# Six-axis welding robot arm for a hire fleet

## Who needs it and why
A rental firm hires out floor-mounted welding robots to fabrication shops for weeks at a time. Operators are often new to robots, arms get driven into their end stops, and depots repair them with hand tools. The firm has its own control cabinets.

## Goals and targets
- 400 arms a year, at a works cost under €9,000 without the cabinet.
- Payload 12 kg, its centre of mass up to 75 mm ahead of the tool flange and 50 mm off its axis.
- Reach 1,465 mm, from the upright axis to the wrist centre.
- Repeatability ±0.1 mm.
- At least 150°/s on the three main axes and 200°/s on the wrist axes.
- At least 300° of swing at the base and 340° of forearm roll.
- Mass up to 190 kg, to be lifted by hoist.

## Hard use
- Spatter and grinding dust stay out of drives and cables.
- The torch lead must not snag on fixtures.
- A run into an end stop may cost only parts that a depot can change.
- A damaged cable is changed without cutting or splicing.
- Axis positions survive nine months in store without power.

## Must fit
- Floor plates with four M16 bolts on a 320 mm square.
- Torch mounts with the hole pattern of ISO 9409-1-63-4-M6, centred on a 50 mm bore.
- A 22 mm torch lead with a 35 mm end fitting. It may bend to a 100 mm radius, with the torch tilted up to 80° down.
- The cabinet's 200 V three-phase servo supply, through two size 10B rectangular connectors.

## Maker
A robot builder with its own machining, assembly and test. Sheet-metal shops, forges, moulders, foundries, printers, gear cutters, harness makers and coaters are within reach.

The designer's answer:

## What the tool asks of each axis

12 kg weighs 118 N. Its worst lever from the wrist centre is √(180² + 50²) = 187 mm, which gives 22 N m. Stretched out level, the lever is about 0.87 m from the elbow axis and 1.49 m from the shoulder axis. Link weights below are estimates.

| Axis | Holding load, N m | Motor × ratio, before losses | Axis rating, N m | Speed |
|---|---|---|---|---|
| J1 swing | none | 5.7 × 124.6 = 710 | 490 | 169°/s |
| J2 shoulder | 176 + links 323 ≈ 500 | 8.4 × 121 = 1,016 | 784 | 169°/s |
| J3 elbow | 103 + links 97 ≈ 200 | 2.4 × 121 = 290 | 230 | 169°/s |
| J4 roll | 22 + links 6 ≈ 28 | 0.64 × 117.6 = 75 | 39 | 301°/s |
| J5 tilt | 22 + wrist 2 ≈ 24 | 0.48 × 120 = 58 | 26 | 220°/s |
| J6 flange | 118 N × 0.05 m = 6 | 0.48 × 47.5 = 23 | 11 | 743°/s |

J1 only accelerates. The stretched arm has about 70 kg m², so its 1,225 N m peak reaches full speed in about 0.17 s, with the motor's rotor left out.

## Where the torch lead goes

1. **The lead runs inside, along the J4 axis.** Outside, 170° of roll would wind about 220 mm of it round the 128 mm neck, where fixtures can catch it. Inside, it enters at the elbow's rear, passes a 36 mm tube, runs under the forearm's arch, and leaves through a 37 mm tube in the wrist. Both bores pass the 35 mm fitting.

2. **The J5 and J6 motors sit in the forearm.** A 112 mm long motor ahead of J5 would push the flange out by about 100 mm. That adds 12 N m and brings J5 to 36 against its 26. Belts run down both sides of the forearm instead. J6 goes on through a pair of bevel gears, the first on the J5 axis, and the controller must correct J6 whenever J5 moves. The bevels lie ahead of J6's 30:1 unit, which divides their backlash by 30.

3. **The wrist motors' leads cross J4 as a flat ribbon.** The torch tube occupies the axis, so they need a clock spring round it. In that room a round 6.5 mm lead would turn at 19 mm radius, under three diameters, where constant flexing needs at least 7.5. The same cores bonded into a ribbon 1.3 mm thick turn at about 21.6 mm, or 16.6 thicknesses.

## Carrying the arm within 190 kg

4. **The arm is held from one side.** The J2 and J3 motors stand coaxially opposite it and drive cycloidal units with their own output bearings, so no second arm or outer bearing is needed.

5. **J1's motor stands beside its axis.** On the axis it would block the cables. A 24:92 spur pair drives a hollow unit, and six cables fill 37% of the section of the 39 mm tube through it.

6. **The castings beyond the turret are aluminium; the base and turret are iron.** The lower arm, elbow and forearm castings come to roughly 24 kg. Iron at the same walls would add about 40 kg and break the mass limit. The base doesn't move, so grey iron serves. The turret takes the stops' shock, so it is ductile iron. J2's 1,960 N m peak alone puts 1,960 / (2 × 0.32) = 3.1 kN on each of two floor bolts.

7. **The cost aim picks sand casting.** A billet for the lower arm would weigh about 74 kg, and its closed hollow would still need a lid. A pressure die can't hold the sand core for that hollow. Sand patterns suit 400 a year. J5 and J6 share one motor type.

## Crashes that cost a pin

8. **J1 has a soft pin.** A run-away at 169°/s carries ½ × 70 × 2.95² = 305 J. A hard pin would pass the blow to the iron. A 20 mm S355 pin stands free in a well in the base's post. Its plastic moment is 20³/6 × 345 = 460 N m, which takes 321 J over 40° at minimum yield, where an 18 mm pin would take only 234 J. Whether hardening of the steel covers the motor's rotor, which the 305 J leave out, is still to be worked out. The driver settings that go with the arm have to cut J1's drive at the blow, on a jump in its following error: its peak push of 1,225 / 0.192 = 6.4 kN would use up over half of what folds the pin. It starts to fold at about 12 kN, but S355 can reach 630 N/mm² as it hardens, so the post has to be checked for 12 × 630 / 345 = 22 kN.

9. **J2 and J3 have tempered pins under urethane caps**, which meet dogs cast on the lower arm. All stop pins have a puller thread. Hard pins pass the blow to the castings here too, so these have to be S355 as well, with a size and free length worked out so that they stop even a falling arm, yet fold before a casting cracks.

## Cables, dust and memory

10. **Two trunk cables run in one piece from the base to the elbow.** They loop in conduits behind both joints and pass inside the lower arm. In the elbow a branch of each goes on to J3's motor, and the rest ends in six plugs small enough to pass the glands. Motor plugs don't enter encoder sockets.

11. **The connector box, gland plate, elbow cover and belt covers have 1.5 mm foam gaskets.** A 1 mm steel ring at each screw limits the squeeze to a third.

12. **A lithium pack backs up the six encoders** through a small board. Each of the three signal cables has its own plug there, because a shared splice would have to be remade whenever one of them is changed.

## Making

- Sand cast and milled: base (grey iron); turret (ductile iron); lower arm, elbow, forearm, wrist body, elbow and belt covers, and connector box (A356). Hollows are laid out so that cores have wide openings, and machined faces carry 3 mm of stock.
- Laser-cut: flat plates and brackets, with at most one bend, and foam gaskets.
- Turned: tubes, stop pins, tool flange, trunnion, torch bush.
- Milled from solid: the J4 motor's bracket and the block on the turret's rim.
- Hobbed and case-hardened: J1's pinion and centre gear (16MnCr5).
- Printed in PA12: the lead guide, whose slit, hood and reel would need a complicated mould.
- Bought: motors with brakes and encoders, reducers, belts, bevel gears, bearings, seals, connectors, glands.

## Assembly and service

1. Press the tube and crash pin into the base. Build the turret on the J1 unit, set it on, and bolt it from below.
2. Fit the J1 motor, then the J2 drive and the lower arm.
3. Build the elbow with its J3 and J4 units and hang it on the lower arm.
4. Bolt on the forearm. Slip the ribbon into the lead guide's reel as the guide slides in, add the torch tube, then the J4 motor and belt.
5. Pass the J5 unit through the near cheek. Fit the wrist body, J6 unit, flange and trunnion.
6. Fit the wrist motors and tension their belts.
7. Pull in the harness, grease, close the arm's covers, fit the connector box and the bottom plate, and set each axis's zero with a gauge blade in its notches.

The J4 belt is changed by unplugging the wrist leads, unclipping their sockets, opening the ribbon clamp and drawing the torch bush.

## Check against the brief

The model doesn't have the changes called for here yet: it still has tempered pins on J2 and J3, the lifting threads in the foot, no hard stop on J4, J5's full travel, and no clearance on the flange's spigot.

- **Cost:** not costed, so the €9,000 isn't shown; parts and labour have to be priced before release. Sand castings, laser-cut plates and the shared wrist motor serve it.
- **Payload:** to be tested. On the estimated link weights all six axes hold it, J5 with only 2 N m to spare, so the wrist has to be weighed and the push of the bent torch lead measured. J4's bearing sees 118 × 0.59 + links 40 ≈ 110 N m at rest. That large-bore unit, like J6's, comes from no catalogue, and its rating has to be agreed.
- **Reach:** met, 160 + 620 + √(175² + 662²) = 1,465 mm.
- **Repeatability:** to be tested.
- **Speed:** met by gearing within the motors' limits, 169°/s on the main axes and at least 220°/s at the wrist. J4 runs closest to its motor's limit, 301 of 6,000 × 6 / 117.6 = 306°/s.
- **Swing and roll:** met, 340° and 380°. The ribbon is a special, and its life is to be tested.
- **Mass:** met on an estimate of 165 kg, to be weighed. Four M10 threads in the foot take eye bolts. They lie below the centre of mass, so the arm has to be slung from a spreader. Without one it can tip over, so no arm may ship until the lifting threads have moved up to the turret, above the centre of mass of the folded arm, which has to be worked out.
- **Dust and spatter:** to be tested.
- **Torch lead:** both bores pass the fitting. The lead runs inside the arm, but the channel under the forearm's arch is open below, so snagging is to be tested. The bend is estimated at R 110 with the torch 90° down, to be tested. Past about 95° it gets too tight, though J5 travels to 135°, so J5's software limits have to come in to where the test still finds R 100.
- **Crashes:** missed until J2's and J3's pins are changed as in point 9, then to be tested. J1's pin has 321 J for the arm's 305 J, too close for an estimated inertia, so that inertia, the rotor's share and the post's strength are still to be worked out, and the pin resized if they ask for more; J2 and J3 rely on urethane and their cast dogs. J4 to J6 have only software limits, so an overrun on J4 would tear the ribbon. J4 needs a hard stop, a trailing one because it turns through more than 360°, and what an overrun costs on J5 and J6 has to be worked out.
- **Cable change:** met. The three signal cables have three plugs on the battery board, so no splice is left to remake. The wrist's four leads change only as a set.
- **Storage:** met on paper with a fresh pack, 5.2 Ah / 0.6 mA = 361 days against about 274. The rest doesn't cover a second such store, so the pack has to be changed before it, with the arm powered.
- **Floor, tool and cabinet fits:** floor met, with four 18 mm holes for M16 on a 320 mm square. The tool's four M6 holes on a 63 mm circle are met, but the spigot is drawn at a full 50 mm and needs a sliding fit to enter the bore. Cabinet met, with two size 10B sockets and J2's 38 A limit on 40 A contacts.
- **Wire feeder:** the elbow has a pad for one, but its weight isn't in these sums. J2's and J3's loads have to be worked out with it before one is fitted.

design.py (build123d, millimetres) builds the pieces and their assembly, and ends with product, the parts list, where each made piece names the folder of its shop programs. Its other words: bodies: what moves as one, the first standing still; joins: how the copies of a body hold; joints: a tree, each at 0 in the pose drawn; couples: gears, screws, belts and cables; cables: drawn only; order: each copy with the way it comes from, and how far; show: about six seconds of the product at work; stands: false if it is held, hung or bolted down; mounted: what a wall, door or bench holds; yearly: how many are made in a year; spec: the ratings, loads, sizes and flows of such a product; drives: what moves each axis; tools: tool points with their payload. Part 1 of 5:

FILE: design.py
"""Six-axis welding arm with a hollow wrist: 12 kg at 1,465 mm. The control cabinet is a product of its own."""

import math
from functools import cache
from typing import NamedTuple

from build123d import *


# ---------------------------------------------------------------- kinds of feature

PITCH = {3: 0.5, 4: 0.7, 5: 0.8, 6: 1, 8: 1.25, 10: 1.5, 12: 1.75}
CLEARANCE = {3: 3.4, 4: 4.5, 5: 5.5, 6: 6.6, 8: 9, 10: 11, 12: 13.5}
CAP_HEAD = {3: 5.5, 4: 7, 5: 8.5, 6: 10, 8: 13, 10: 16, 12: 18}  # ISO 4762
HEX_KEY = {3: 2.5, 4: 3, 5: 4, 6: 5, 8: 6, 10: 8, 12: 10}
KEYWAY_DEPTH = {3: 1.4, 4: 1.8, 6: 2.8}
CAP, SUNK, BUTTON = "ISO4762", "ISO10642", "ISO7380"
SUNK_HEAD = 2.24  # head diameter over thread diameter
WAYS = {"+x": (1, 0, 0), "-x": (-1, 0, 0), "+y": (0, 1, 0), "-y": (0, -1, 0), "+z": (0, 0, 1), "-z": (0, 0, -1)}
UP, DOWN = (Align.CENTER, Align.CENTER, Align.MIN), (Align.CENTER, Align.CENTER, Align.MAX)


def facing(way, x=0, y=0, z=0):
    """The plane through a point that looks along an axis."""
    return Plane((x, y, z), (0, 1, 0) if way[1] == "x" else (1, 0, 0), WAYS[way])


def polar(radius, angle, centre=(0, 0)):
    return centre[0] + radius * math.cos(math.radians(angle)), centre[1] + radius * math.sin(math.radians(angle))


def spots(plane, points):
    return [plane.location * Pos(*p) for p in points]


def ring(plane, pcd, count, start=0):
    return spots(plane, [polar(pcd / 2, start + 360 * k / count) for k in range(count)])


def corners(w, h, x=0, y=0):
    return [(x + i * w / 2, y + j * h / 2) for i, j in ((1, -1), (1, 1), (-1, 1), (-1, -1))]


def on_side(way, y, points):
    """Places on a face square to y, given as (x, z)."""
    return [facing(way, x, y, z).location for x, z in points]


def turned_by(plane, angle):
    return Plane(plane.location * Rot(0, 0, angle))


def oblong(x0, x1, y0, y1, radius):
    """An outline is a list of circles (x, y, radius), anticlockwise, joined by tangents; a negative radius is hollow."""
    return [(x, y, radius) for x, y in corners(x1 - x0 - 2 * radius, y1 - y0 - 2 * radius, (x0 + x1) / 2, (y0 + y1) / 2)]


def centred(w, h, radius):
    return oblong(-w / 2, w / 2, -h / 2, h / 2, radius)


class Holes(NamedTuple):
    """Like holes. Each place lies in a mouth and looks out of the metal."""
    places: list
    d: float
    depth: float
    pitch: float = 0  # tapped
    reamed: bool = False
    bore: tuple = ()  # counterbore: diameter, depth
    sink: float = 0  # countersink of 90 degrees

    @property
    def drill(self):
        return round(round((self.d - self.pitch) / 0.05) * 0.05, 2)

    @property
    def drill_depth(self):
        return self.depth + 2 * self.pitch


class Screws(NamedTuple):
    """Like screws. Each place lies in the joint face and looks toward the head; grip is what they clamp."""
    places: list
    d: int
    grip: float
    length: int
    kind: str = CAP

    def heads(self):
        return [p * Pos(0, 0, self.grip) for p in self.places]

    def taps(self, depth=None):
        return Holes(self.places, self.d, depth or math.ceil(self.length - self.grip + 1.5 * PITCH[self.d]), PITCH[self.d])

    def holes(self, sunk=0):
        """Clearance holes; sunk is the depth of a counterbore."""
        return Holes([p * Pos(0, 0, sunk) for p in self.heads()], CLEARANCE[self.d], self.grip + sunk, bore=(CAP_HEAD[self.d] + 0.5, sunk) if sunk else (), sink=SUNK_HEAD * self.d * (self.kind == SUNK))

    def seen_from(self, plane):
        return self._replace(places=[plane.location.inverse() * p for p in self.places])

    def points(self, plane):
        return [(p.position.X, p.position.Y) for p in self.seen_from(plane).places]


class Bore(NamedTuple):
    """A machined bore below a plane, with its lead-in."""
    plane: Plane
    d: float
    depth: float
    lead: float = 0.5

    @property
    def floor(self):
        return self.plane.offset(-self.depth)


class Flat(NamedTuple):
    """A machined face: what stands on the plane within the outline is cut away, up to height."""
    plane: Plane
    outline: list
    height: float = 8


class Motor(NamedTuple):
    """AC servo motor with brake and absolute encoder. The flange's face is z = 0, the shaft points up, the plugs along x."""
    side: int
    pilot: int
    pcd: int
    screw: int
    flange: int
    shaft: int
    shaft_length: int
    key: int
    lengths: tuple  # stator, brake, encoder
    plugs: tuple  # power, encoder: diameter, how far from the axis, the way its cable leaves
    shoulder: int = 4  # of the shaft, above the flange
    end_tap: int = 0

    @property
    def keyway(self):
        """Width, and the distance of its floor from the axis: DIN 6885."""
        return self.key, self.shaft / 2 + KEYWAY_DEPTH[self.key]

    def plug_centre(self, k):
        return Vector(self.plugs[k][1], 0, -(0.73 * self.lengths[0], sum(self.lengths) - self.lengths[2] / 2)[k])

    def plug_end(self, k):
        d, _, way = self.plugs[k]
        return self.plug_centre(k) + Vector(WAYS[way]) * d * (0.5 if way == "+x" else 1.3)


class Reducer(NamedTuple):
    """Cycloidal or strain-wave unit with its own output bearing. The flange seats on z = 0, the output looks up."""
    od: int
    flange: int
    case_ring: tuple  # bolt circle, count, thread
    body: int
    depth: float
    nose: int
    out_z: int
    out_d: int
    out_ring: tuple
    shaft: int
    bore: int
    end_d: int
    end_z: float
    end_ring: tuple = ()  # none: the input has a key or flats


class Stop(NamedTuple):
    """A urethane cap on a steel pin that is pressed into a reamed socket; length is what stands out of the casting."""
    d: int
    length: int


class Gland(NamedTuple):
    """A screwed cable gland. Its insert is slit to each lead that it grips; a lead is (x, y, diameter)."""
    thread: int
    flats: int
    length: int
    leads: tuple
    conduit: int = 0  # how deep a conduit latches in its mouth


class Clamp(NamedTuple):
    """A ring clamp on a foot; height runs from the foot's sole to the ring's axis."""
    bore: int
    outside: int
    width: int
    height: int
    foot: int


class Belt(NamedTuple):
    """HTD 3M belt from a driven pulley at the origin to the motor's pulley on +x."""
    teeth: int
    driven: int
    driver: int

    @property
    def radii(self):
        return [n * BELT_PITCH / (2 * math.pi) for n in (self.driven, self.driver)]

    @property
    def centres(self):
        (r1, r2), free = self.radii, BELT_PITCH * (self.teeth - (self.driven + self.driver) / 2)
        return (free + math.sqrt(free ** 2 - 8 * (r1 - r2) ** 2)) / 4

    def reach(self, rise):
        """How far the motor lies along one axis when it lies rise along the other."""
        return math.sqrt(self.centres ** 2 - rise ** 2)


# ---------------------------------------------------------------- axes and pose

SHOULDER_X, SHOULDER_Z = 160, 395
ARM_LENGTH = 620
ELBOW_OFFSET = 175
FOREARM_LENGTH = 662
FLANGE_X = 105
LEAN, RISE = 24.5, 30  # lower arm back from upright, forearm up from level
J1_RANGE, J4_RANGE, J5_RANGE, J6_RANGE = 170, 190, 135, 360  # each way
J2_FORWARD, J2_BACK, J3_DOWN, J3_UP = 155, 85, 80, 150
OVERRUN, J3_DOWN_OVERRUN = 2, 5  # from a software limit to its hard stop
PAYLOAD_KG = 12

ARM = Pos(SHOULDER_X, 0, SHOULDER_Z) * Rot(0, -90 - LEAN, 0)  # x along the lower arm, z to its rear
ELBOW = Pos((ARM * Pos(ARM_LENGTH, 0, 0)).position) * Rot(0, -RISE, 0)  # on J3, x along the forearm
WRIST = ELBOW * Pos(FOREARM_LENGTH, 0, ELBOW_OFFSET)  # on the wrist centre
FLOOR = Location()

STOCK = 3  # on cast faces that are machined
DRAFT = 1.5
FIT = 0.03  # off a spigot that slips into an H7 bore
PRESS, BEARING_PRESS = 0.05, 0.02
PIN_PRESS = 0.035  # s6 in a reamed hole
GASKET, GASKET_GAP = 1.5, 1  # closed-cell foam, and the steel ring round each screw that limits its squeeze to a third
LIMITERS = {4: 8, 6: 12}  # DIN 988: thread, outside
ZERO_BLADE, J1_ZERO_BLADE = 6, 10  # at an axis's zero, a gauge blade drops into a notch in each of its two links


def notch(plane, radius, height, width=ZERO_BLADE, length=10):
    """A zero mark: a slot along the plane's x, from radius outward."""
    return Flat(plane, [(radius + width / 2 + x, 0, width / 2) for x in (0, length)], height)


# ---------------------------------------------------------------- drives

J1_MOTOR = Motor(130, 110, 145, 8, 12, 19, 55, 6, (100, 40, 30), ((26, 88, "-y"), (18, 66, "-y")), 9, 6)
J2_MOTOR = Motor(130, 110, 145, 8, 12, 22, 55, 6, (120, 40, 50), ((26, 88, "+y"), (18, 84, "+y")), 4, 6)
J3_MOTOR = Motor(80, 70, 90, 6, 8, 19, 35, 6, (78, 30, 27), ((16, 52, "+x"), (14, 46, "+x")), 4, 6)
J4_MOTOR = Motor(60, 50, 70, 5, 6, 11, 20, 4, (48, 26, 20), ((12, 37, "+y"), (11, 30, "+y")))
WRIST_MOTOR = Motor(40, 30, 46, 4, 5, 8, 18, 3, (64, 28, 20), ((11, 27, "+x"), (10, 24, "+x")))
MOTOR_PILOT = 3

J1_UNIT = Reducer(222, 15, (204, 8, 8), 182, 12, 186, 72, 160, (125, 9, 10), 56, 50, 88, 21, (76, 6, 5))
J2_UNIT = Reducer(189, 12, (175, 16, 8), 160, 22, 160, 52, 140, (96, 12, 10), 40, 22, 40, 32)
J3_UNIT = Reducer(133, 10, (123, 16, 5), 113, 28, 113, 34, 96, (68, 9, 8), 32, 19, 32, 42)
J4_UNIT = Reducer(115, 9, (102, 12, 4), 90, 27.5, 90, 21, 80, (68, 12, 4), 60, 55, 70, 33.5, (62.5, 6, 3))
J5_UNIT = Reducer(95, 8, (84, 12, 3), 74, 25.5, 74, 19, 62, (46, 8, 4), 26, 21, 34, 31.5, (27.5, 6, 3))
J6_UNIT = Reducer(93, 8, (84, 12, 3), 74, 16.5, 74, 16, 66, (58, 8, 4), 46, 41, 46, 32)
RATIOS = {"J1": 32.5, "J2": 121, "J3": 121, "J4": 50, "J5": 80, "J6": 30}
INPUT_WEB = 12
OUTPUT_PROUD, SPIGOT = 3, 2  # an output stands out of its case, and this much of it centres the link
CORD, CORD_GROOVE, CORD_DEPTH, CORD_Z = 2, 2.7, 1.5, -5  # O-rings on the cycloidal units' spigots
OUTPUT_RINGS = {J1_UNIT: (84, 5, 4), J2_UNIT: (48, 3, 2.3), J3_UNIT: (40, 3, 2.3)}  # O-rings on their outputs, inside the screws: bore, cord, depth of the recess
DOWEL, DOWELLED = (6, 16), (J1_UNIT, J2_UNIT, J3_UNIT, J5_UNIT)  # a diamond pin clocks the outputs of J1, J2, J3 and J5 on their links
DIAMOND_LAND, DIAMOND_FLANK, DIAMOND_PRESS = 1, 30, 0.015  # width of its two lands, as in DIN 6321 C; slope of the flats behind them; its shank is p6 in H7
OUTPUT_WASHERS = {10: (10.5, 18, 1.6), 8: (8.4, 15, 1.6), 4: (4.3, 8, 0.5)}  # ISO 7092, between the output screws' heads and the aluminium of the lower arm and the wrist

GEAR_MODULE, GEAR_TEETH, PINION_TEETH = 1.5, 92, 24
BACKLASH = 0.03
GEAR_CENTRES = GEAR_MODULE * (GEAR_TEETH + PINION_TEETH) / 2
GEAR_WEB, GEAR_FACE, GEAR_SHOULDER, GEAR_BORE = 10, 24, (64, 24), 50
PRESSURE_ANGLE = 20
PINION_FACE, PINION_LENGTH, PINION_HUB = 20, 46.5, 30  # it stands beyond the motor's shaft, so that the end washer clamps it
SHAFT_TEETH, RING_TEETH, BEVEL_FACE = 48, 38, 6  # the bevel gears ahead of the J6 unit
MESH_SHIM = (12, 17, 0.5)  # picked to set the depth of the shaft bevel
SET_SCREW, JACK_SCREW, RING_SET_SCREW = (3, 5), (4, 16), (4, 6)
BELT_PITCH, BELT_WIDTH, BELT_BACK, BELT_LAND = 3, 9, 0.8, 0.38
BELT_TOOTH = ((1, 0), (0.5, 1.1))  # half a tooth: along the belt, below the land
PULLEY_FACE, PULLEY_FLANGE, PULLEY_GAP = 10.4, 1.2, 0.8  # gap: to a reducer's case
J4_BELT, J5_BELT, J6_BELT = Belt(102, 80, 34), Belt(186, 54, 36), Belt(246, 48, 24)
GEAR_BEARING, FORK_BEARING, SHAFT_BEARING = (60, 78, 10), (80, 100, 10), (12, 28, 8)
GEAR_FLOAT = 0.5  # over the outer ring, which slips in its seat: the J1 unit alone locates the centre gear
TUBE_SEAL = (45, 62, 8)  # on the turret tube

J1_STOP, J2_STOP, J3_STOP = Stop(24, 21), Stop(26, 28), Stop(22, 30)
STOP_PIN, NOSE_PIN, STOP_PULLER, STOP_CAP = (18, 60), (18, 43), (8, 14), 1  # a pin that has bent in a crash is drawn by the thread in its end; a cap's end is this thick
CRASH_PIN = (20, 72)
STOP_BOSS_R = 15
J2_DOG_R, J2_DOG_ROOT, J2_DOG_ARC, J3_DOG_R, J3_DOG_ARC, J3_DOG_SWEEP = 8, 14, 16, 7, 12, 60
GROMMET_D, GROMMET_BORE, GROMMET_FLANGE, GROMMET_LENGTH = 32, 28, (2.5, 3), 7  # flange: overhang, thickness
CONDUIT_D = 28
TRUNK_GLAND, J3_GLAND = Gland(32, 36, 34, ((0, 5, 12), (0, -6.2, 9)), 16), Gland(25, 29, 26, ((0, 2.9, 7), (0, -3.9, 5)))
GLAND_THREAD, GLAND_HEXAGON = (1.5, 10), 5  # pitch, length; thickness
LEAD_DS = (6.5, 5)  # leads of J4, J5 and J6 where they lie still: motor and brake, six cores of 0.5 mm2; encoder, three screened pairs
LEAD_CORES = (6, 3)  # cores or pairs in each
TAIL_D = 4  # one motor's or encoder's cores, where they leave a trunk's jacket
PLUG_D, PLUG_PITCH, PLUG_LENGTH = 10, 1, 8  # DIN 906 grease plugs
CONDUIT_CLAMP, HARNESS_CLAMP = Clamp(CONDUIT_D, 40, 20, 27, 28), Clamp(32, 36, 14, 22, 16)
BRACKET_T, BRACKET_BEND, BRACKET_CORNER = 4, 4, 3
CLAMP_SCREW = Screws([Location()], 4, 4, 8, BUTTON)


def stop_sockets(stop, places, pin=STOP_PIN, well=0):
    """well: how far the pin stands free below the casting's face."""
    return Holes(places, pin[0], pin[1] + STOP_CAP - stop.length - well, reamed=True)


def ring_recess(unit, face):
    bore, cord, depth = OUTPUT_RINGS[unit]
    return Bore(face, bore + 2 * cord, depth, 0)


def dowel_place(unit, output):
    """Between two of the output's screws; x points away from the axis."""
    return output.location * Rot(0, 0, 180 / unit.out_ring[1]) * Pos(unit.out_ring[0] / 2, 0, 0)


def dowel_hole(unit, output):
    return Holes([dowel_place(unit, output) * Rot(180, 0, 0)], DOWEL[0], DOWEL[1] / 2, reamed=True)


def on_washers(screws):
    return screws._replace(grip=screws.grip + OUTPUT_WASHERS[screws.d][2])


def grease_ports(places, depth):
    return Holes(places, PLUG_D, depth, PLUG_PITCH)


# ---------------------------------------------------------------- base

FOOT_PITCH, FOOT_CORNER, FOOT_WAIST, FOOT_SWEEP, FOOT_T = 320, 32, 184, 500, 18
FOOT_OUTLINE = [c for k in range(4) for c in ((*polar(FOOT_PITCH / math.sqrt(2), 90 * k - 45), FOOT_CORNER), (*polar(FOOT_WAIST + FOOT_SWEEP, 90 * k), -FOOT_SWEEP))]
DRUM_R, DRUM_TOP_R, DRUM_HEIGHT, DRUM_WALL = 180, 176, 215, 11
FLUTE_ANGLES, FLUTE_R, FLUTE_DEPTH = (-116, -64, 64, 116), 400, 4
FLOOR_Z, FLOOR_BOSS_R = (130, 143), 90  # the floor that carries the J1 unit
HATCH_R = 135
PAD_X, PAD_HALF, PAD_TOP, PAD_WINDOW, BOX_Z = -183, 100, 163, (-60, 60, 45, 115), (27, 133)
POST, POST_CORNER, POST_TOP, J1_STOP_R = (-213, -165, -42, 42), 16, 194, 192
LIFT_POINTS, LIFT_BOSS = corners(228, 340), (13, 22)  # the 45 mm ring of an eye bolt turns clear of the drum
EARTH_POINT = (153, 113)

# Seats and fastenings of the base
J1_SEAT = facing("-z", z=DRUM_HEIGHT + 2)
J1_FACE_Z = J1_SEAT.origin.Z - J1_UNIT.out_z
J1_OUTPUT = J1_SEAT.offset(J1_UNIT.out_z)
J1_OUTPUT_SCREWS = Screws(ring(J1_OUTPUT, *J1_UNIT.out_ring[:2]), 10, 16, 35)
J1_TUBE_OD, J1_TUBE_ID, J1_TUBE_COLLAR, J1_TUBE_ENDS = TUBE_SEAL[0], 39, (52, 4), (-16, 143)
ANCHOR_HOLES = Holes(spots(facing("+z", z=FOOT_T), corners(FOOT_PITCH, FOOT_PITCH)), 18, FOOT_T, bore=(34, 1.5))  # for M16 floor bolts
DOWEL_HOLES = Holes(spots(facing("-z"), [(158, 112), (-158, -112)]), 12, 11, reamed=True)  # for two dowels in the floor plate
LIFT_HOLES = Holes(spots(facing("+z", z=LIFT_BOSS[1]), LIFT_POINTS), 10, LIFT_BOSS[1], PITCH[10])  # for four DIN 580 eye bolts, slung from a spreader, or for jacking screws
EARTH_SCREW = Screws(spots(facing("+z", z=FOOT_T), [EARTH_POINT]), 6, 1.6, 12)
WELL_DEPTH = 26  # in the post: room for the crash pin to bend 40 degrees either way
POST_WELL = Flat(facing("+z", -J1_STOP_R, 0, POST_TOP - WELL_DEPTH), [(0, y, 12) for y in (-23, 23)], WELL_DEPTH)
POST_SOCKET = stop_sockets(J1_STOP, [POST_WELL.plane.location], CRASH_PIN, WELL_DEPTH)
BASE_CLAMP_SCREW = CLAMP_SCREW._replace(places=[facing("-z", -112, 8, 108).location], length=10)  # the harness twists between this clamp and the one in the turret's neck
BOTTOM_D, BOTTOM_T = 302, 3
BASE_SOLE = Flat(facing("-z"), centred(400, 400, 30))
BASE_HATCH = Bore(facing("-z"), BOTTOM_D + 2, BOTTOM_T + 0.5)
BOTTOM_SCREWS = Screws(ring(BASE_HATCH.floor, 286, 6), 4, BOTTOM_T, 10, SUNK)
BOTTOM_TAPS = BOTTOM_SCREWS.taps(12)  # through the cast ledge
BASE_UNDERSIDE = Flat(facing("-z", z=J1_FACE_Z - J1_OUTPUT_SCREWS.grip), [(0, 0, FLOOR_BOSS_R + 2)])
BASE_RIM = Flat(facing("+z", z=DRUM_HEIGHT), [(0, 0, DRUM_R)])
BASE_BOSS = Flat(facing("+z", z=J1_FACE_Z + SPIGOT), [(0, 0, FLOOR_BOSS_R + 2)])
BASE_SPIGOT = Bore(BASE_BOSS.plane, J1_UNIT.out_d, SPIGOT)
BASE_COLLAR = ring_recess(J1_UNIT, BASE_SPIGOT.floor)  # also takes the tube's collar, and gathers the spent grease
BASE_TUBE = Bore(BASE_COLLAR.floor, J1_TUBE_OD, 13)
BASE_POST = Flat(facing("+z", -J1_STOP_R, 0, POST_TOP), oblong(-32, 13, -50, 50, 10))
PAD_BAND = (FOOT_T + 2, BOX_Z[1] + 3)  # machined for the connector box's gasket
BASE_PAD = Flat(facing("-x", PAD_X), oblong(-116, 116, -PAD_BAND[1], -PAD_BAND[0], 0))
WEEP_HOLES = Holes(ring(facing("+z", z=FLOOR_Z[1]), 244, 6, 30), 6.6, FLOOR_Z[1] - FLOOR_Z[0])  # drain the drum's floor
ZERO_ANGLE = -10
BASE_ZERO = notch(turned_by(facing("+z", z=DRUM_HEIGHT - 16), ZERO_ANGLE), DRUM_TOP_R - 4, 20, J1_ZERO_BLADE)
# J1 is greased from the deck, and drains under its output through a tube to a plug in the drum's far wall
DRAIN_ANGLE, DRAIN_R, DRAIN_DROP, DRAIN_BOSS = 100, 34, 18, (156, 11)  # boss: radius of its face from J1, its own radius
DRAIN_TUBE, DRAIN_FITTING, DRAIN_GRIP = (8, 5), (14, 7, 17, 23), 15  # fitting: across flats, thread, length of the straight one, reach of the elbow
DRAIN_SEAT = turned_by(BASE_UNDERSIDE.plane, -DRAIN_ANGLE)
DRAIN_LINE = Plane(DRAIN_SEAT.location * Pos(0, 0, DRAIN_DROP) * Rot(0, 90, 0))
DRAIN_PORT = grease_ports(spots(DRAIN_SEAT, [(DRAIN_R, 0)]), J1_OUTPUT_SCREWS.grip - BASE_COLLAR.depth)
DRAIN_OUTLET = grease_ports([DRAIN_LINE.offset(DRUM_R - 1).location], DRUM_R - DRAIN_BOSS[0])

# ---------------------------------------------------------------- connector box

BOX_WIDTH, BOX_WALL, BOX_TILT, BOX_END_HEIGHT, BOX_LIP = 200, 6, 15, 104, 13
BOX_FOOT = facing("-x", PAD_X - GASKET_GAP, 0, sum(BOX_Z) / 2)
BOX_END = Plane((-296, 0, 98), (0, 1, 0), (-math.cos(math.radians(BOX_TILT)), 0, math.sin(math.radians(BOX_TILT))))
BOX_FOOT_T, BOX_WINDOW, BOX_WINDOW_R = 8, (-14, 56, -32, 32), 5  # on the foot
BUNG_T, BUNG_GRIP = 5, 0.2  # a foam bung in the window keeps out the dust that falls down the J1 tube
BOX_LEADS = [(11, 0, -18), (6, 1, -18), (12, 0, 18), (6, 1, 0), (TRUNK_GLAND.leads[0][2], 0, 0), (TRUNK_GLAND.leads[1][2], 1, 16)]  # J1, J2 and the trunks: diameter, socket, place across its insert
BUNG_HOLES = [(2 + 28 * socket, across, d / 2) for d, socket, across in BOX_LEADS]
BOX_SCREWS = Screws(spots(BOX_FOOT.offset(-GASKET_GAP), corners(150, 42, 0, -13)), 6, BOX_FOOT_T + GASKET_GAP, 20)
PLATE_T = 6
PLATE_SEAT = BOX_END.offset(GASKET_GAP)
PLATE_SCREWS = Screws(spots(BOX_END, corners(186, 90) + [(-55, -45), (-55, 45)]), 4, PLATE_T + GASKET_GAP, 12, BUTTON)
SOCKET_Y, SOCKET_CUTOUT, SOCKET_PITCH, SOCKET_FLANGE, SOCKET_HEIGHT = (-8, 58), (35, 60), (32, 83), (43, 93, 3), 27  # size 10B
SOCKET_BACK, SOCKET_LEVER, SOCKET_WIDTH = 14, [(24, 12, 5), (50, 22, 4), (14, 38, 3)], 57  # width: over the levers
SOCKET_SEATS = [Plane(PLATE_SEAT.location * Pos(y, 0, PLATE_T)) for y in SOCKET_Y]
SOCKET_SCREWS = Screws([p for seat in SOCKET_SEATS for p in spots(seat, corners(*SOCKET_PITCH))], 4, SOCKET_FLANGE[2], 8, BUTTON)
BOARD_SIZE, BOARD_T, BOARD_PITCH, BOARD_Y, STANDOFF = (46, 70), 1.6, (38, 62), -61, 8
STANDOFF_SIZE = (3, 5.5, 6, 6)  # thread, across flats, stud, tapped depth
BOARD_CORNER, BOARD_HOLES, BOARD_PLUGS = 2, corners(*BOARD_PITCH), (-22, 20)  # plugs: of the cell, of the encoders
SIGNAL_PLUGS = ((-12, 2), (0, 4), (12, 2))  # the encoders' plugs, for J1's cable, the signal trunk and J2's cable: place across the board, diameter of the battery lead
PLATE_BACK = Plane(PLATE_SEAT.location * Pos(BOARD_Y, 0, 0) * Rot(180, 0, 0))
BOARD_SEAT = PLATE_BACK.offset(STANDOFF)
BOARD_SCREWS = Screws(spots(BOARD_SEAT, BOARD_HOLES), 3, BOARD_T, 6)
STANDOFF_TAPS = Holes(spots(PLATE_BACK, BOARD_HOLES), 3, PLATE_T, PITCH[3])
BATTERY_SIZE, BATTERY_SEAT = (52, 30, 17), Plane(BOX_FOOT.location * Pos(-42, -13, BOX_FOOT_T))
BATTERY_EAR, BATTERY_PITCH = 2, 42
BATTERY_SCREWS = Screws(spots(BATTERY_SEAT, [(0, -BATTERY_PITCH / 2), (0, BATTERY_PITCH / 2)]), 3, BATTERY_EAR, 8)
BOND_SCREW = Screws(spots(BOX_FOOT.offset(BOX_FOOT_T), [(-77, -13)]), 5, 1, 8)  # takes the protective earth alone
BOX_FACES = [Flat(Plane(BOX_FOOT.location * Rot(180, 0, 0)), centred(220, 126, 10)), Flat(BOX_END, centred(220, 126, 10))]
BOX_BOSS_R = 6
BOX_PORT = Flat(Plane(BOX_FOOT.location * Pos(0, 0, BOX_FOOT_T) * Rot(180, 0, 0)), oblong(*BOX_WINDOW, BOX_WINDOW_R), BOX_FOOT_T + 1)
BOX_SPOT_FACES = [Flat(Plane(p), [(0, 0, BOX_BOSS_R + 1)], 4) for p in BOX_SCREWS.heads() + BATTERY_SCREWS.places + BOND_SCREW.places]

# ---------------------------------------------------------------- turret

DECK_PROFILE = [(168, 212), (181, 214), (181, 241), (175, 248), (135, 264), (105, 269), (0, 273)]
DECK_HOLLOW = [(117, 200), (169, 200), (168, 239), (132, 254), (118, 257)]
GEAR_ROOM, PINION_WAY, TUBE_WAY_R = (88, 262), (23, 228), 25  # radius and ceiling; radius and floor
NECK_ROWS = [(256, -128, 128, 77), (282, -110, 166, 52), (314, -91, 198, 50), (354, -62, 210, 48), (404, -12, 208, 44), (464, 72, 190, 34)]  # z, rear x, front x, half width
NECK_FULLNESS, NECK_WALL, NECK_BACK, DECK_BLEND = 3.2, 9, 10, 12
NECK_DISH = [(0, 2), (108, 2), (128, 28), (150, 44), (175, 56), (175, 140), (0, 140)]  # room for the lower arm's dogs: radius from J2, toward the arm
NECK_NOTCH = (14, 418, 21)  # cable way: x, z, radius
SHOULDER_PROFILE = [(0, -22), (102, -22), (103, -19), (107, -19), (109, -17), (110, -3), (117, -3), (118, 0), (116, 72), (112, 79), (106, 80), (0, 80)]  # radius, y
SHOULDER_RECESS = [(0, 47), (85, 47), (87, 27), (103, 27), (105, 90), (0, 90)]
PEDESTAL = [(58, 252, 6), (132, 246, 6), (156, 266, -12), (SHOULDER_X, SHOULDER_Z, 114)]
PEDESTAL_Y = (-14, 68)
PEDESTAL_POCKET = (83, 286, 15)  # thins the heaviest place
NOSE_Z, NOSE_ROOT, NOSE_EDGES, NOSE_SOCKET_DEPTH = (214, 245), 150, (4, 9), 25  # edges: radius below, above
NOSE_PLAN = [(0, 211), (11, 209), (21, 202), (28, 189), (38, 176)]  # y, x: it swells out of the deck's rim
RIM_BLOCK, RIM_BLOCK_HALF = (-228, -183, 221, 271), 40
MOTOR_ANGLE = 106
J1_MOTOR_SEAT = turned_by(facing("-z", *polar(GEAR_CENTRES, MOTOR_ANGLE), 295), 180)
MOTOR_PAD, MOTOR_PAD_Y = (-94, 62, 232, 301), 152
J2_SEAT = facing("-y", SHOULDER_X, 2, SHOULDER_Z)
J2_MOTOR_SEAT = turned_by(facing("-y", SHOULDER_X, 44, SHOULDER_Z), 90)
J2_STOP_R, J2_STOP_ANGLES, J2_STOP_Y = 120, (228, 256), -26
J2_STOP_POINTS = [polar(J2_STOP_R, a, (SHOULDER_X, SHOULDER_Z)) for a in J2_STOP_ANGLES]
J2_ZERO_ANGLE = 77
ZERO_LUG = (*polar(113, J2_ZERO_ANGLE, (SHOULDER_X, SHOULDER_Z)), 10)
RIM_PAD, RIM_PAD_Y = (-72, -36, 231, 253), -184
HOSE_PAD_POINTS, HOSE_PAD_Y = [(19, 225), (19, 236)], -183
ZERO_PAD, ZERO_PAD_Y = (160, 182, 214, 241), -42
NECK_PAD_POINTS, NECK_PAD_Y = [(-39, 290), (-21, 290)], -54
LOOP_PAD, LOOP_PAD_Y = (106, 122, -17, 17), 62  # behind the shoulder, for the bracket of the J2 conduit
LOOP_PAD_PLANE = turned_by(facing("-y", SHOULDER_X, 0, SHOULDER_Z), 142)


def motor_screws(motor, seat, length):
    return Screws(ring(Plane(seat.location * Rot(180, 0, 0)), motor.pcd, 4, 45), motor.screw, motor.flange, length)


def case_screws(unit, seat, length, start=0):
    return Screws(ring(seat, *unit.case_ring[:2], start), unit.case_ring[2], unit.flange, length)


def input_screw(motor, seat):
    """Draws an input gear onto the motor's shaft."""
    return Screws([seat.offset(motor.shaft_length).location], motor.end_tap, INPUT_WEB, 25)


# Fastenings of the turret
J1_CASE = turned_by(J1_SEAT, 112.5 - MOTOR_ANGLE)  # its screws straddle the pinion
J2_INPUT_SCREW = input_screw(J2_MOTOR, J2_MOTOR_SEAT)
J1_CASE_SCREWS = case_screws(J1_UNIT, J1_CASE, 30)
J2_CASE_SCREWS = case_screws(J2_UNIT, J2_SEAT, 25)
J1_MOTOR_SCREWS = motor_screws(J1_MOTOR, J1_MOTOR_SEAT, 25)
J2_MOTOR_SCREWS = motor_screws(J2_MOTOR, J2_MOTOR_SEAT, 22)
GEAR_SEAT = turned_by(facing("+z", z=J1_SEAT.origin.Z + J1_UNIT.end_z), MOTOR_ANGLE)
GEAR_SCREWS = Screws(ring(GEAR_SEAT, *J1_UNIT.end_ring[:2]), 5, GEAR_WEB, 16)
PINION_SEAT = turned_by(facing("+z", *polar(GEAR_CENTRES, MOTOR_ANGLE), J1_MOTOR_SEAT.origin.Z - J1_MOTOR.shoulder - PINION_LENGTH), MOTOR_ANGLE + 180 / PINION_TEETH)
PINION_WASHER = (24, 6)
PINION_SCREW = Screws([PINION_SEAT.location * Rot(180, 0, 0)], 6, PINION_WASHER[1], 20, BUTTON)
NOSE_SOCKET = Holes(spots(J1_SEAT, [(J1_STOP_R, 0)]), NOSE_PIN[0], NOSE_SOCKET_DEPTH, reamed=True)
J2_SOCKETS = stop_sockets(J2_STOP, on_side("-y", J2_STOP_Y, J2_STOP_POINTS))
NECK_CLAMP_SCREW = CLAMP_SCREW._replace(places=[turned_by(facing("-x", 32, -3, 412), 90).location], length=10)
# The bracket leads the J2 conduit out beside the J2 motor in two clamps, so that its loop swings beyond the motor's end
LOOP_BRACKET, LOOP_BRACKET_T = oblong(8, 212, LOOP_PAD[2], LOOP_PAD[3], 6), 6
LOOP_BRACKET_SEAT = Plane(LOOP_PAD_PLANE.location * Pos(LOOP_PAD[1], 0, 0) * Rot(0, 90 + DRAFT, 0))
LOOP_BRACKET_SCREWS = Screws(spots(LOOP_BRACKET_SEAT, [(20, 0), (48, 0)]), 6, LOOP_BRACKET_T, 16)
LOOP_CLAMP_SCREWS = CLAMP_SCREW._replace(places=spots(LOOP_BRACKET_SEAT.offset(LOOP_BRACKET_T), [(90, 0), (200, 0)]), length=10)
RIM_BLOCK_SEAT = facing("-x", RIM_BLOCK[1], 0, (RIM_BLOCK[2] + RIM_BLOCK[3]) / 2)
RIM_BLOCK_SCREWS = Screws(spots(RIM_BLOCK_SEAT, [(-22, 0), (22, 0)]), 10, 32, 45)
RIM_BLOCK_TAPS = Holes(spots(Plane.XY.offset(RIM_BLOCK[1] - RIM_BLOCK[0]), [(0, -13), (0, 13)]), 8, 16, PITCH[8])  # for a wire spool carrier
RIM_BRACKET_SEAT = facing("-y", 8, RIM_PAD_Y, 243)
RIM_BRACKET = (78, 40, 26, 12)  # foot, upright, width, clamp screw below the upright's end
RIM_BRACKET_SCREWS = Screws(spots(RIM_BRACKET_SEAT, [(-70, 0), (-55, 0)]), 5, BRACKET_T, 12, BUTTON)
TURRET_TAPS = [Holes(on_side("-y", NECK_PAD_Y, NECK_PAD_POINTS), 5, 7, PITCH[5]), Holes(on_side("-y", HOSE_PAD_Y, HOSE_PAD_POINTS), 5, 8, PITCH[5])]
J1_PORTS = grease_ports(spots(facing("+z", z=271), [(-30, -72), (30, -72)]), 12)
J2_PORTS = grease_ports(on_side("+y", J2_MOTOR_SEAT.origin.Y, [(SHOULDER_X, SHOULDER_Z + z) for z in (-73, 73)]), 20)

# Machined seats of the turret
TURRET_SOLE = Flat(J1_SEAT, [(0, 0, 186), (200, 0, 30)], 12)
TURRET_PILOT = Bore(J1_SEAT, J1_UNIT.body, J1_UNIT.depth + 2, 1)
TURRET_BEARING = Bore(facing("-z", z=GEAR_ROOM[1]), GEAR_BEARING[1], GEAR_BEARING[2] + GEAR_FLOAT, 1)
TURRET_SEAL = Bore(TURRET_BEARING.floor, TUBE_SEAL[1], TUBE_SEAL[2] + 1)
TURRET_RELIEF = Bore(TURRET_BEARING.floor, 70, 1, 0)
TURRET_MOTOR_FACE = Flat(facing("+z", *J1_MOTOR_SEAT.origin), oblong(-110, 67.5, -67.5, 110, 31.5))
TURRET_MOTOR_PILOT = Bore(TURRET_MOTOR_FACE.plane, J1_MOTOR.pilot, MOTOR_PILOT + 1, 0)
SHOULDER_LIP = Flat(J2_SEAT.offset(21), [(0, 0, 104)])
SHOULDER_FLANGE = Bore(SHOULDER_LIP.plane, J2_UNIT.od + 2, 21)
SHOULDER_PILOT = Bore(J2_SEAT, J2_UNIT.body, J2_UNIT.depth + 2, 1)
SHOULDER_MOTOR_FACE = Flat(facing("+y", *J2_MOTOR_SEAT.origin), [(0, 0, 90)])
SHOULDER_MOTOR_PILOT = Bore(SHOULDER_MOTOR_FACE.plane, J2_MOTOR.pilot, 19)
TURRET_STOP_FACES = [Flat(Plane(p), [(0, 0, STOP_BOSS_R + 1)], 32) for p in J2_SOCKETS.places]
TURRET_ZERO = notch(turned_by(J1_SEAT.offset(-12), -ZERO_ANGLE), DRUM_R - 3, 18, J1_ZERO_BLADE)
SHOULDER_ZERO = notch(turned_by(facing("-y", SHOULDER_X, -1, SHOULDER_Z), J2_ZERO_ANGLE), 119, 10)
TURRET_RIM_PAD = Flat(facing("-y", 0, RIM_PAD_Y, 0), oblong(RIM_PAD[0] - 6, RIM_PAD[1] + 6, RIM_PAD[2] - 6, RIM_PAD[3] + 6, 10))
TURRET_BLOCK_FACE = Flat(RIM_BLOCK_SEAT, centred(100, 70, 10))

# ---------------------------------------------------------------- lower arm

# x, z, and how far the crown draws in there
ARM_OUTLINE = [(0, -100, 24), (45, -90, 26), (94, -67, 34), (139, -50, 44), (206, -32, 54), (271, -19, 58), (334, -13, 58), (396, -9, 56), (456, -10, 50), (505, -17, 38), (546, -35, 24), (578, -63, 16),
               (620, -76, 15), (658, -66, 15), (686, -38, 15), (696, 0, 15), (686, 38, 15), (655, 69, 15), (605, 89, 17), (550, 102, 19), (490, 112, 20), (420, 121, 20), (340, 128, 20), (260, 131, 20),
               (180, 130, 20), (100, 125, 20), (25, 112, 22), (-45, 90, 24), (-87, 50, 24), (-100, 0, 24), (-87, -50, 24), (-50, -87, 24)]
# y, inset, share of the crown: up to the crease, then over the crown
ARM_BACK, ARM_PARTING = -58, -62
ARM_FLANK = [(ARM_BACK, 2.5, 0), (ARM_PARTING, 0, 0), (-120, 0, 0.22)]
ARM_CROWN = [ARM_FLANK[-1], (-136, 0, 0.4), (-149, 0, 0.6), (-158, 0, 0.8), (-163, 0, 1)]
ARM_HOLLOW = [(-66, 8, 0), (-84, 7.5, 0.08), (-102, 7.5, 0.15), (-119, 7.5, 0.23), (-135, 7.5, 0.43), (-147, 7, 0.66), (-155, 6, 0.94)]
ARM_CROWN_FALL = 11  # the crown is this much lower at the elbow
ARM_CORE_SPAN = [(112, -90, 14), (505, -50, 14), (503, 130, 14), (150, 150, 10), (124, 104, 14), (100, 40, -44), (106, -34, 14)]
SHOULDER_POCKET = [(0, 0, 70), (100, 40, 33)]
ELBOW_POCKET = [(ARM_LENGTH, 0, 55), (558, 35, 26)]
POCKET_Y, POCKET_DOORS, DOOR_R = -86, (((105, 42), (165, 55)), ((553, 38), (505, 48))), 20
# Seats and fastenings of the lower arm
J2_OUTPUT = facing("-y", y=J2_SEAT.origin.Y - J2_UNIT.out_z)
J3_SEAT = facing("-y", y=-28)
J3_OUTPUT = facing("-y", ARM_LENGTH, J3_SEAT.origin.Y - J3_UNIT.out_z, 0)
J2_OUTPUT_SCREWS = Screws(ring(J2_OUTPUT, *J2_UNIT.out_ring[:2]), 10, 18, 35)
J3_OUTPUT_SCREWS = Screws(ring(J3_OUTPUT, *J3_UNIT.out_ring[:2]), 8, 14, 25)
SKIRTS = ((0, 97, -20.5, J2_UNIT), (ARM_LENGTH, 72, -46.5, J3_UNIT))  # x, radius, end y, the unit that it covers
ARM_SKIRT_FACES = [Flat(facing("+y", x, y, 0), [(0, 0, r + 1)]) for x, r, y, _ in SKIRTS]
ARM_NOSE_BORES = [Bore(f.plane, unit.nose + 4, f.plane.origin.Y - out.origin.Y - SPIGOT) for f, (*_, unit), out in zip(ARM_SKIRT_FACES, SKIRTS, (J2_OUTPUT, J3_OUTPUT))]
ARM_SPIGOTS = [Bore(b.floor, unit.out_d, SPIGOT) for b, (*_, unit) in zip(ARM_NOSE_BORES, SKIRTS)]
ARM_RING_RECESSES = [ring_recess(unit, b.floor) for b, (*_, unit) in zip(ARM_SPIGOTS, SKIRTS)]
ARM_DOWEL_HOLES = [dowel_hole(J2_UNIT, J2_OUTPUT), dowel_hole(J3_UNIT, J3_OUTPUT)]
ARM_POCKET_FLOORS = [Flat(facing("-y", y=POCKET_Y), pocket, STOCK + 1) for pocket in (SHOULDER_POCKET, ELBOW_POCKET)]
ARM_SCREW_WELLS = [Bore(facing("-y", x, POCKET_Y, 0), d, out.origin.Y - s.grip - POCKET_Y) for x, d, out, s in ((0, 116, J2_OUTPUT, J2_OUTPUT_SCREWS), (ARM_LENGTH, 85, J3_OUTPUT, J3_OUTPUT_SCREWS))]
ARM_DRAINS = [grease_ports([well.floor.location], s.grip - 2) for well, s in zip(ARM_SCREW_WELLS, (J2_OUTPUT_SCREWS, J3_OUTPUT_SCREWS))]  # grease from the motor's side leaves here, through the unit
HUB_COVER_T, HUB_COVER_DS = 2.5, (138, 108)
HUB_SCREWS = [Screws(ring(well.plane, d - 12, 3, 80), 3, HUB_COVER_T, 8, SUNK) for well, d in zip(ARM_SCREW_WELLS, HUB_COVER_DS)]
POCKET_BRACKET = (21, 64, 28, 12)
POCKET_BRACKET_SEATS = [turned_by(facing("-y", 104, POCKET_Y, 21), -48), turned_by(facing("-y", 551, POCKET_Y, 39), 150.5)]
POCKET_BRACKET_SCREWS = Screws([p for seat in POCKET_BRACKET_SEATS for p in spots(seat, [(-14.5, -8), (-14.5, 8)])], 4, BRACKET_T, 10, BUTTON)
CLAMP_TILTS = (-20, -15, 25)  # turret rim, shoulder pocket, elbow pocket
ARM_PADS = ((((198, 73), (204, 45)), -162), (((490, 75), (483, 47)), -157))  # two tapped holes each for hose brackets, and the pad's y
ARM_PAD_TAPS = Holes([p for points, y in ARM_PADS for p in on_side("-y", y, points)], 6, 12, PITCH[6])
ARM_PORTS = Holes(on_side("+y", ARM_BACK, [(290, 50), (470, 45)]), TRUNK_GLAND.thread, 10, GLAND_THREAD[0])
POCKET_DRAINS = Holes(on_side("-y", POCKET_Y, [(124, 32), (540, 42)]), 5.5, ARM_BACK - POCKET_Y)
J3_STOP_R, J3_STOP_ANGLES = 93, (19, 46)
J2_TOUCH, J3_TOUCH = (math.degrees((stop.d / 2 + dog) / r) for stop, dog, r in ((J2_STOP, J2_DOG_R, J2_STOP_R), (J3_STOP, J3_DOG_R, J3_STOP_R)))
J2_DOGS = [J2_STOP_ANGLES[1] + J2_TOUCH - 90 + J2_FORWARD + OVERRUN, J2_STOP_ANGLES[0] - J2_TOUCH - 90 - J2_BACK - OVERRUN]
J3_DOGS = [J3_STOP_ANGLES[0] - J3_TOUCH - 90 - J3_DOWN - J3_DOWN_OVERRUN, J3_STOP_ANGLES[1] + J3_TOUCH - 90 + J3_UP + OVERRUN]
DOG_Y = -32  # end of the cast stop dogs
J3_ZERO_ANGLE = -94  # on the elbow
ARM_ZEROS = [notch(turned_by(facing("+y", y=DOG_Y - 10), 90 - J2_ZERO_ANGLE), J2_STOP_R + 4, 11), notch(turned_by(facing("+y", ARM_LENGTH, DOG_Y - 6), 90 - J3_ZERO_ANGLE), J3_STOP_R - 13, 7, length=20)]

# ---------------------------------------------------------------- elbow

WEB_OUTLINE = [(0, 0, 77), (-80, 244, 330), (215, 140, 18), (112, 140, 18), (52, 112, -42)]
WEB_Y, WEB_EDGE, WEB_WALL = (-22, 40), 6, 8
WEB_HOLLOW = [(96, -16, 8), (-80, 244, 321), (204, 124, 14), (118, 130, 14), (98, 66, 8), (88, 30, -16)]
ELBOW_LIP_R, ELBOW_LIP_Y, ELBOW_BLEND = 75, -45, 8

BARREL_PROFILE = [(0, 77), (30, 80), (68, 86), (76, 91), (78, 100), (78, 145), (74, 180), (68, 208), (64, 228), (64, 242), (44, 245), (0, 245)]  # radius, x
BARREL_WALL_R = 71
BARREL_HOLLOW = [(0, 84), (30, 87), (64, 92), (BARREL_WALL_R, 101), (BARREL_WALL_R, 145), (66, 180), (57, 208), (42, 212), (42, 270), (0, 277)]
SIDE_BOX, SIDE_BOX_R, SIDE_BOX_Y = (84, 215, 131, 239), 22, -82
SIDE_WINDOW, SIDE_WINDOW_R = (89, 209, 139, 231), 34  # its cored rear wall stands clear of the J4 encoder
CHIN = ((-18, (98, 180, 80, 160)), (-58, (108, 177, 105, 160)), (-70, (112, 175, 126, 160)))  # y and outline of the faceted swelling under the side box
ELBOW_COVER_TOP, ELBOW_COVER_Y, COVER_WALL = (100, 200, 152, 237), -112, 4
STAY_LUG, STAY_LUG_HALF = (73, 112, 234, 252), 42  # on top of the barrel's rear end, for the wire feeder's stay
NOTCH_R, NOTCH_Y = 6, -92  # the elbow cover's corner notches
# Drives in the elbow and their fastenings
J3_MOTOR_SEAT = facing("-y", y=22)
J4_SEAT = facing("+x", 239, 0, ELBOW_OFFSET)
J4_MOTOR_RISE = 10
J4_MOTOR_SEAT = facing("+x", 186, -J4_BELT.reach(J4_MOTOR_RISE), ELBOW_OFFSET + J4_MOTOR_RISE)
J4_MOTOR_CASE = turned_by(J4_MOTOR_SEAT, 180)  # its plugs face the cover
J4_BELT_PLANE = Plane((199.5, 0, ELBOW_OFFSET), (0, J4_MOTOR_SEAT.origin.Y, J4_MOTOR_RISE), (-1, 0, 0))
J4_PULLEY_SCREWS = Screws(ring(J4_BELT_PLANE.offset(J4_BELT_PLANE.origin.X - J4_SEAT.origin.X + J4_UNIT.end_z), *J4_UNIT.end_ring[:2]), 3, 11.2, 16, SUNK)
J3_CASE_SCREWS = case_screws(J3_UNIT, J3_SEAT, 20)
J4_CASE_SCREWS = case_screws(J4_UNIT, J4_SEAT, 16)
J3_MOTOR_SCREWS = motor_screws(J3_MOTOR, J3_MOTOR_SEAT, 16)
J3_INPUT_SCREW = input_screw(J3_MOTOR, J3_MOTOR_SEAT)
J4_MOTOR_SCREWS = motor_screws(J4_MOTOR, J4_MOTOR_SEAT, 12)
# The J4 motor's bracket stands on four jack screws, which set the belt's tension; backed off, they slacken it by their whole gap
LEDGE_Y, LEDGE_PITCH, JACK_GAP, JACK_PITCH = -64, 76, 3, 18
J4_BRACKET_T, J4_BRACKET_SIDE, J4_EAR = 6, J4_MOTOR.side, (26, 10, 88)  # ear: length, thickness, width over both
LEDGE_X = J4_MOTOR_SEAT.origin.X - J4_EAR[0] / 2
J4_BRACKET_SCREWS = Screws(on_side("-y", LEDGE_Y, [(LEDGE_X, J4_MOTOR_SEAT.origin.Z + z) for z in (-LEDGE_PITCH / 2, LEDGE_PITCH / 2)]), 5, J4_EAR[1] + JACK_GAP, 22)
JACK_PLACES = [p * Pos(x, 0, 0) for p in J4_BRACKET_SCREWS.places for x in (-JACK_PITCH / 2, JACK_PITCH / 2)]
J4_EAR_X = [J4_MOTOR_SEAT.origin.Y - LEDGE_Y + JACK_GAP + t for t in (0, J4_EAR[1])]  # from the motor's axis
# Across J4 the wrist motors' four leads have no jackets: their cores run on unbroken, bonded side by side as one flat ribbon (ETFE on 0.05 mm strands, 300 V, for lasting reverse flexing at ten times its thickness).
# It is a clock spring, and takes up J4's range in a U-turn that rolls between a tape on the barrel's far wall and the lead guide's reel
# On the elbow's side a glue-lined shrink boot holds the jackets' ends to the ribbon, up to its clamp. It isn't drawn
RIBBON = [(-9.75, 1), (-3.45, 0), (3.45, 0), (9.75, 1)]  # place across it; motor (0) or encoder (1)
RIBBON_T = 1.3  # also the pitch of its cores and pairs
RIBBON_WIDTH = RIBBON_T * sum(LEAD_CORES[k] for _, k in RIBBON)
RIBBON_X, JACKET_ANGLE, RIBBON_ANGLE, U_TURN_ANGLE, RIBBON_PAD_R = 128, -40, -20, 55, 68
RIBBON_CLAMP, RIBBON_EAR = (28, 12, 6), 3
RIBBON_LIFT, RIBBON_GRIP = 1.8, 0.2  # in the clamp: the ribbon's middle above the pad; what the rubber jaws give
SLIDE_TAPE, TAPE_ANGLES = (30, 0.5), (-10, 120)  # width, thickness; from, to
RIBBON_SEAT = Plane(Pos(RIBBON_X, 0, ELBOW_OFFSET) * Rot(RIBBON_ANGLE, 0, 0) * facing("-y", y=RIBBON_PAD_R).location)
RIBBON_SCREWS = Screws(spots(RIBBON_SEAT, [(-18, 0), (18, 0)]), 3, RIBBON_EAR, 8)
ELBOW_COVER_SCREWS = Screws(on_side("-y", SIDE_BOX_Y, corners(106, 83, sum(SIDE_BOX[:2]) / 2, sum(SIDE_BOX[2:]) / 2)), 4, 8, 16)
J3_STOP_POINTS = [polar(J3_STOP_R, a) for a in J3_STOP_ANGLES]
J3_SOCKETS = stop_sockets(J3_STOP, on_side("-y", WEB_Y[0] - 1, J3_STOP_POINTS))
WEB_PAD = (((152, 48), (127, 25)), -25)
WEB_PAD_TAPS = Holes(on_side("-y", WEB_PAD[1], WEB_PAD[0]), 5, 7, PITCH[5])
GLAND_SEAT = turned_by(facing("+y", 131, 72, 62), -50)  # on a hollow boss
GLAND_PLATE, GLAND_WINDOW, GLAND_T, GLAND_XS = (94, 64), (76, 48), 6, (-23, 19)  # the J3 leads' gland, the trunks'
GLAND_SCREWS = Screws(spots(GLAND_SEAT, corners(80, 50)), 4, GLAND_T + GASKET_GAP, 16)
# Under the gland plate, which slides back along the trunks when its glands are slackened, the trunks plug into the leads of J4, J5 and J6
PLUG_PLATE, PLUG_PLATE_T, PLUG_STANDOFF, PLUG_PILLARS = (64, 42), 2, 30, [(-26, 0), (26, 0)]
PLUG_SEAT = GLAND_SEAT.offset(-52)
PLUG_SCREWS = Screws(spots(PLUG_SEAT, PLUG_PILLARS), 3, PLUG_PLATE_T, 6)
PLUG_POINTS = [(x, y) for y in (-10.5, 10.5) for x in (-14, 0, 14)]
MOTOR_CONNECTOR, ENCODER_CONNECTOR = (9.8, 13.8), (8.3, 12.9)  # six poles at 4.2 pitch, eight at 3: a motor's plug doesn't enter an encoder's socket
CONNECTOR_POINTS = {MOTOR_CONNECTOR: (0, 4, 5), ENCODER_CONNECTOR: (1, 2, 3)}  # their places on the plate
CONNECTOR_WALL, CONNECTOR_PLAY, CONNECTOR_BARB = 1.1, 0.1, 0.5
CONNECTOR_ENDS = (-8, 14, 22)  # from the plate's seat: the socket's back, its mouth, the plug's back
PILLAR_TAPS = Holes(spots(PLUG_SEAT.offset(-PLUG_STANDOFF), PLUG_PILLARS), 3, 7, PITCH[3])
J3_PORTS = grease_ports(on_side("+y", J3_MOTOR_SEAT.origin.Y, [(0, -48), (0, 48)]), 23)
ELBOW_ZERO_LUG = (*polar(76, J3_ZERO_ANGLE), 7)

# Machined seats of the elbow housing
ELBOW_LIP = Flat(facing("-y", y=ELBOW_LIP_Y), [(0, 0, 85)])
ELBOW_FLANGE = Bore(ELBOW_LIP.plane, J3_UNIT.od + 2, J3_SEAT.origin.Y - ELBOW_LIP_Y)
ELBOW_PILOT = Bore(J3_SEAT, J3_UNIT.body, J3_UNIT.depth + 2, 1)
ELBOW_MOTOR_WELL = Bore(facing("+y", y=WEB_Y[1]), 114, WEB_Y[1] - J3_MOTOR_SEAT.origin.Y, 0)
ELBOW_MOTOR_PILOT = Bore(ELBOW_MOTOR_WELL.floor, J3_MOTOR.pilot, 21)
ELBOW_NECK_FACE = Flat(J4_SEAT, [(0, 0, 68)])
ELBOW_NECK = Bore(J4_SEAT, J4_UNIT.body, 31)
ELBOW_SIDE_FACE = Flat(facing("-y", y=SIDE_BOX_Y), oblong(SIDE_BOX[0] - 4, SIDE_BOX[1] + 4, SIDE_BOX[2] - 4, SIDE_BOX[3] + 4, 10))
ELBOW_LEDGES = [Flat(Plane(p), oblong(-19, 21, -9, 9, 5), LEDGE_Y - SIDE_BOX_Y + 2) for p in J4_BRACKET_SCREWS.places]
ELBOW_STOP_FACES = [Flat(Plane(p), [(0, 0, STOP_BOSS_R + 1)]) for p in J3_SOCKETS.places]
ELBOW_ZERO = notch(turned_by(facing("-y", y=DOG_Y + 2), J3_ZERO_ANGLE), 79, 15)
ELBOW_NECK_ZERO = notch(facing("+y", J4_SEAT.origin.X, 62, ELBOW_OFFSET), -11, 5)
ELBOW_GLAND_FACE = Flat(GLAND_SEAT, centred(GLAND_PLATE[0] + 6, GLAND_PLATE[1] + 6, 10))
ELBOW_PILLAR_FACES = [Flat(Plane(p), [(0, 0, 8)], STOCK + 1) for p in PILLAR_TAPS.places]
FEEDER_PAD_R = 43  # seat of the wire feeder, round the way in for the torch lead
FEEDER_PAD = Flat(facing("-x", 72, 0, ELBOW_OFFSET), [(0, 0, FEEDER_PAD_R + 2)])
FEEDER_TAPS = Holes(ring(FEEDER_PAD.plane, 72, 4, 45), 6, 10, PITCH[6])
STAY_TAPS = Holes(spots(facing("+z", z=STAY_LUG[3] - 0.5), [(STAY_LUG[0] + 9, y) for y in (-28, 28)]), 6, 10, PITCH[6])
# The torch lead has an unbroken way of 36 through J4: a bush, and a tube that turns with the forearm. With the bush out, the J4 belt passes over the tube's end
TORCH_RECESS = Bore(FEEDER_PAD.plane, 61, 3, 0)
TORCH_PORT = Bore(TORCH_RECESS.floor, 44, 16)
TORCH_TUBE_ID, TORCH_TUBE_OD, TORCH_TUBE_PLAY, TORCH_TUBE_ENDS = 36, 39, 0.4, (100, 321)
BUSH_LAP = 6  # of the bush over the tube
BUSH_SCREWS = Screws(ring(TORCH_PORT.plane, 52, 2), 3, TORCH_RECESS.depth, 8, SUNK)
ELBOW_COVER_RIM = Flat(facing("+y", sum(SIDE_BOX[:2]) / 2, SIDE_BOX_Y - GASKET_GAP, sum(SIDE_BOX[2:]) / 2), centred(150, 126, 10))

# ---------------------------------------------------------------- forearm

CHEEK_R = 65
FOREARM_OUTLINE = [(0, 0, CHEEK_R), (-14, 85, -20), (-275, -798, 900), (-361, 60, 38), (-383, 17, 20), (-265, -702, -700), (-109, -112, -90)]
FOREARM_HALF, CHANNEL_HALF, FORK_HALF, CHEEK_BOSS_R = 69, 59, 51, 59
SIDE_TAP_DEPTH = FOREARM_HALF - CHANNEL_HALF + 3  # through the side walls
CHANNEL_TOP, CHANNEL_REAR = 34, -342
BRIDGE_FRONT = [(-114, 110, 8), (-128, 83.5, -6), (-173, 45, -12)]  # undercut, so that the torch lead can bow up when J5 points down
TUNNEL = [(-175, 46, 6), (-142, 79.5, 6), (-275, -798, 893), (-363, 64, 27.5), (-379, 46, 6)]  # room for the wrist motors
NECK_R, NECK_HOLLOW_R, NECK_BLEND = 64, 55, 6
NECK_SIDE = [(-424, -70, 2), (-401, -70, 2), (-338, 3, 2), (-338, 70, 2), (-424, 70, 2)]
NECK_FACET, NECK_FACET_SLOPE = [(-411, -44, 3), (-340, -44, 3), (-340, 8, 3), (-397, 8, 3)], ((50, -46), (76, 10))  # the flat cheeks under the side covers: outline; (y, z) of the foot and the head
COVER_Y, CAP_D, CAP_T, CAP_HOLE, CAP_TAP_DEPTH = 94, 104, 3, 84, 6
COVER_CROWN = [(0, 0, 56), (-14, 85, -29), (-275, -798, 891), (-361, 60, 29), (-374, 39, 15), (-265, -682, -710), (-134, -84, -99)]
COVER_OUTSIDE = [(-67, 0, 0), (-76, 0, 0.07), (-84, 0, 0.26), (-90, 0, 0.58), (-COVER_Y, 0, 1)]  # y, inset, share of the way to the crown
COVER_INSIDE = [(-66, 4.5, 0), (-74, 4.5, 0.07), (-81, 4, 0.28), (-87.2, 3, 0.6), (-90, 1, 1)]
# Seats, drives and fastenings in the forearm
J4_OUTPUT = facing("+x", J4_SEAT.origin.X + J4_UNIT.out_z - FOREARM_LENGTH)
J4_OUTPUT_SCREWS = Screws([p for p in ring(J4_OUTPUT, *J4_UNIT.out_ring[:2]) if p.position.Z < CHANNEL_TOP - 1], 4, 10, 16)  # the topmost hole lies behind the bridge's floor
J4_TUBE_OD, J4_TUBE_ID, J4_TUBE_SEAT, J4_TUBE_COLLAR, J4_TUBE_TAIL = 54.4, 52.4, 56, (59, 2), 68
# A split sleeve holds the torch tube in the forearm tube. The wrist motors' leads lie in its gap, and rise to the motors' tunnel under its hood, out of reach of spatter and of the torch lead
GUIDE_PLAY, GUIDE_GAP, GUIDE_NOSE = 0.3, 66, 45  # gap: degrees; nose: diameter
GUIDE_OD, GUIDE_R = J4_TUBE_ID - GUIDE_PLAY, (TORCH_TUBE_OD + LEAD_DS[0]) / 2
HOOD_HALF, HOOD_TOP, HOOD_WALL, HOOD_SPAN, HOOD_EAR = 20, 31.4, 3, (16, 64), (14, 6)  # ear: width, thickness
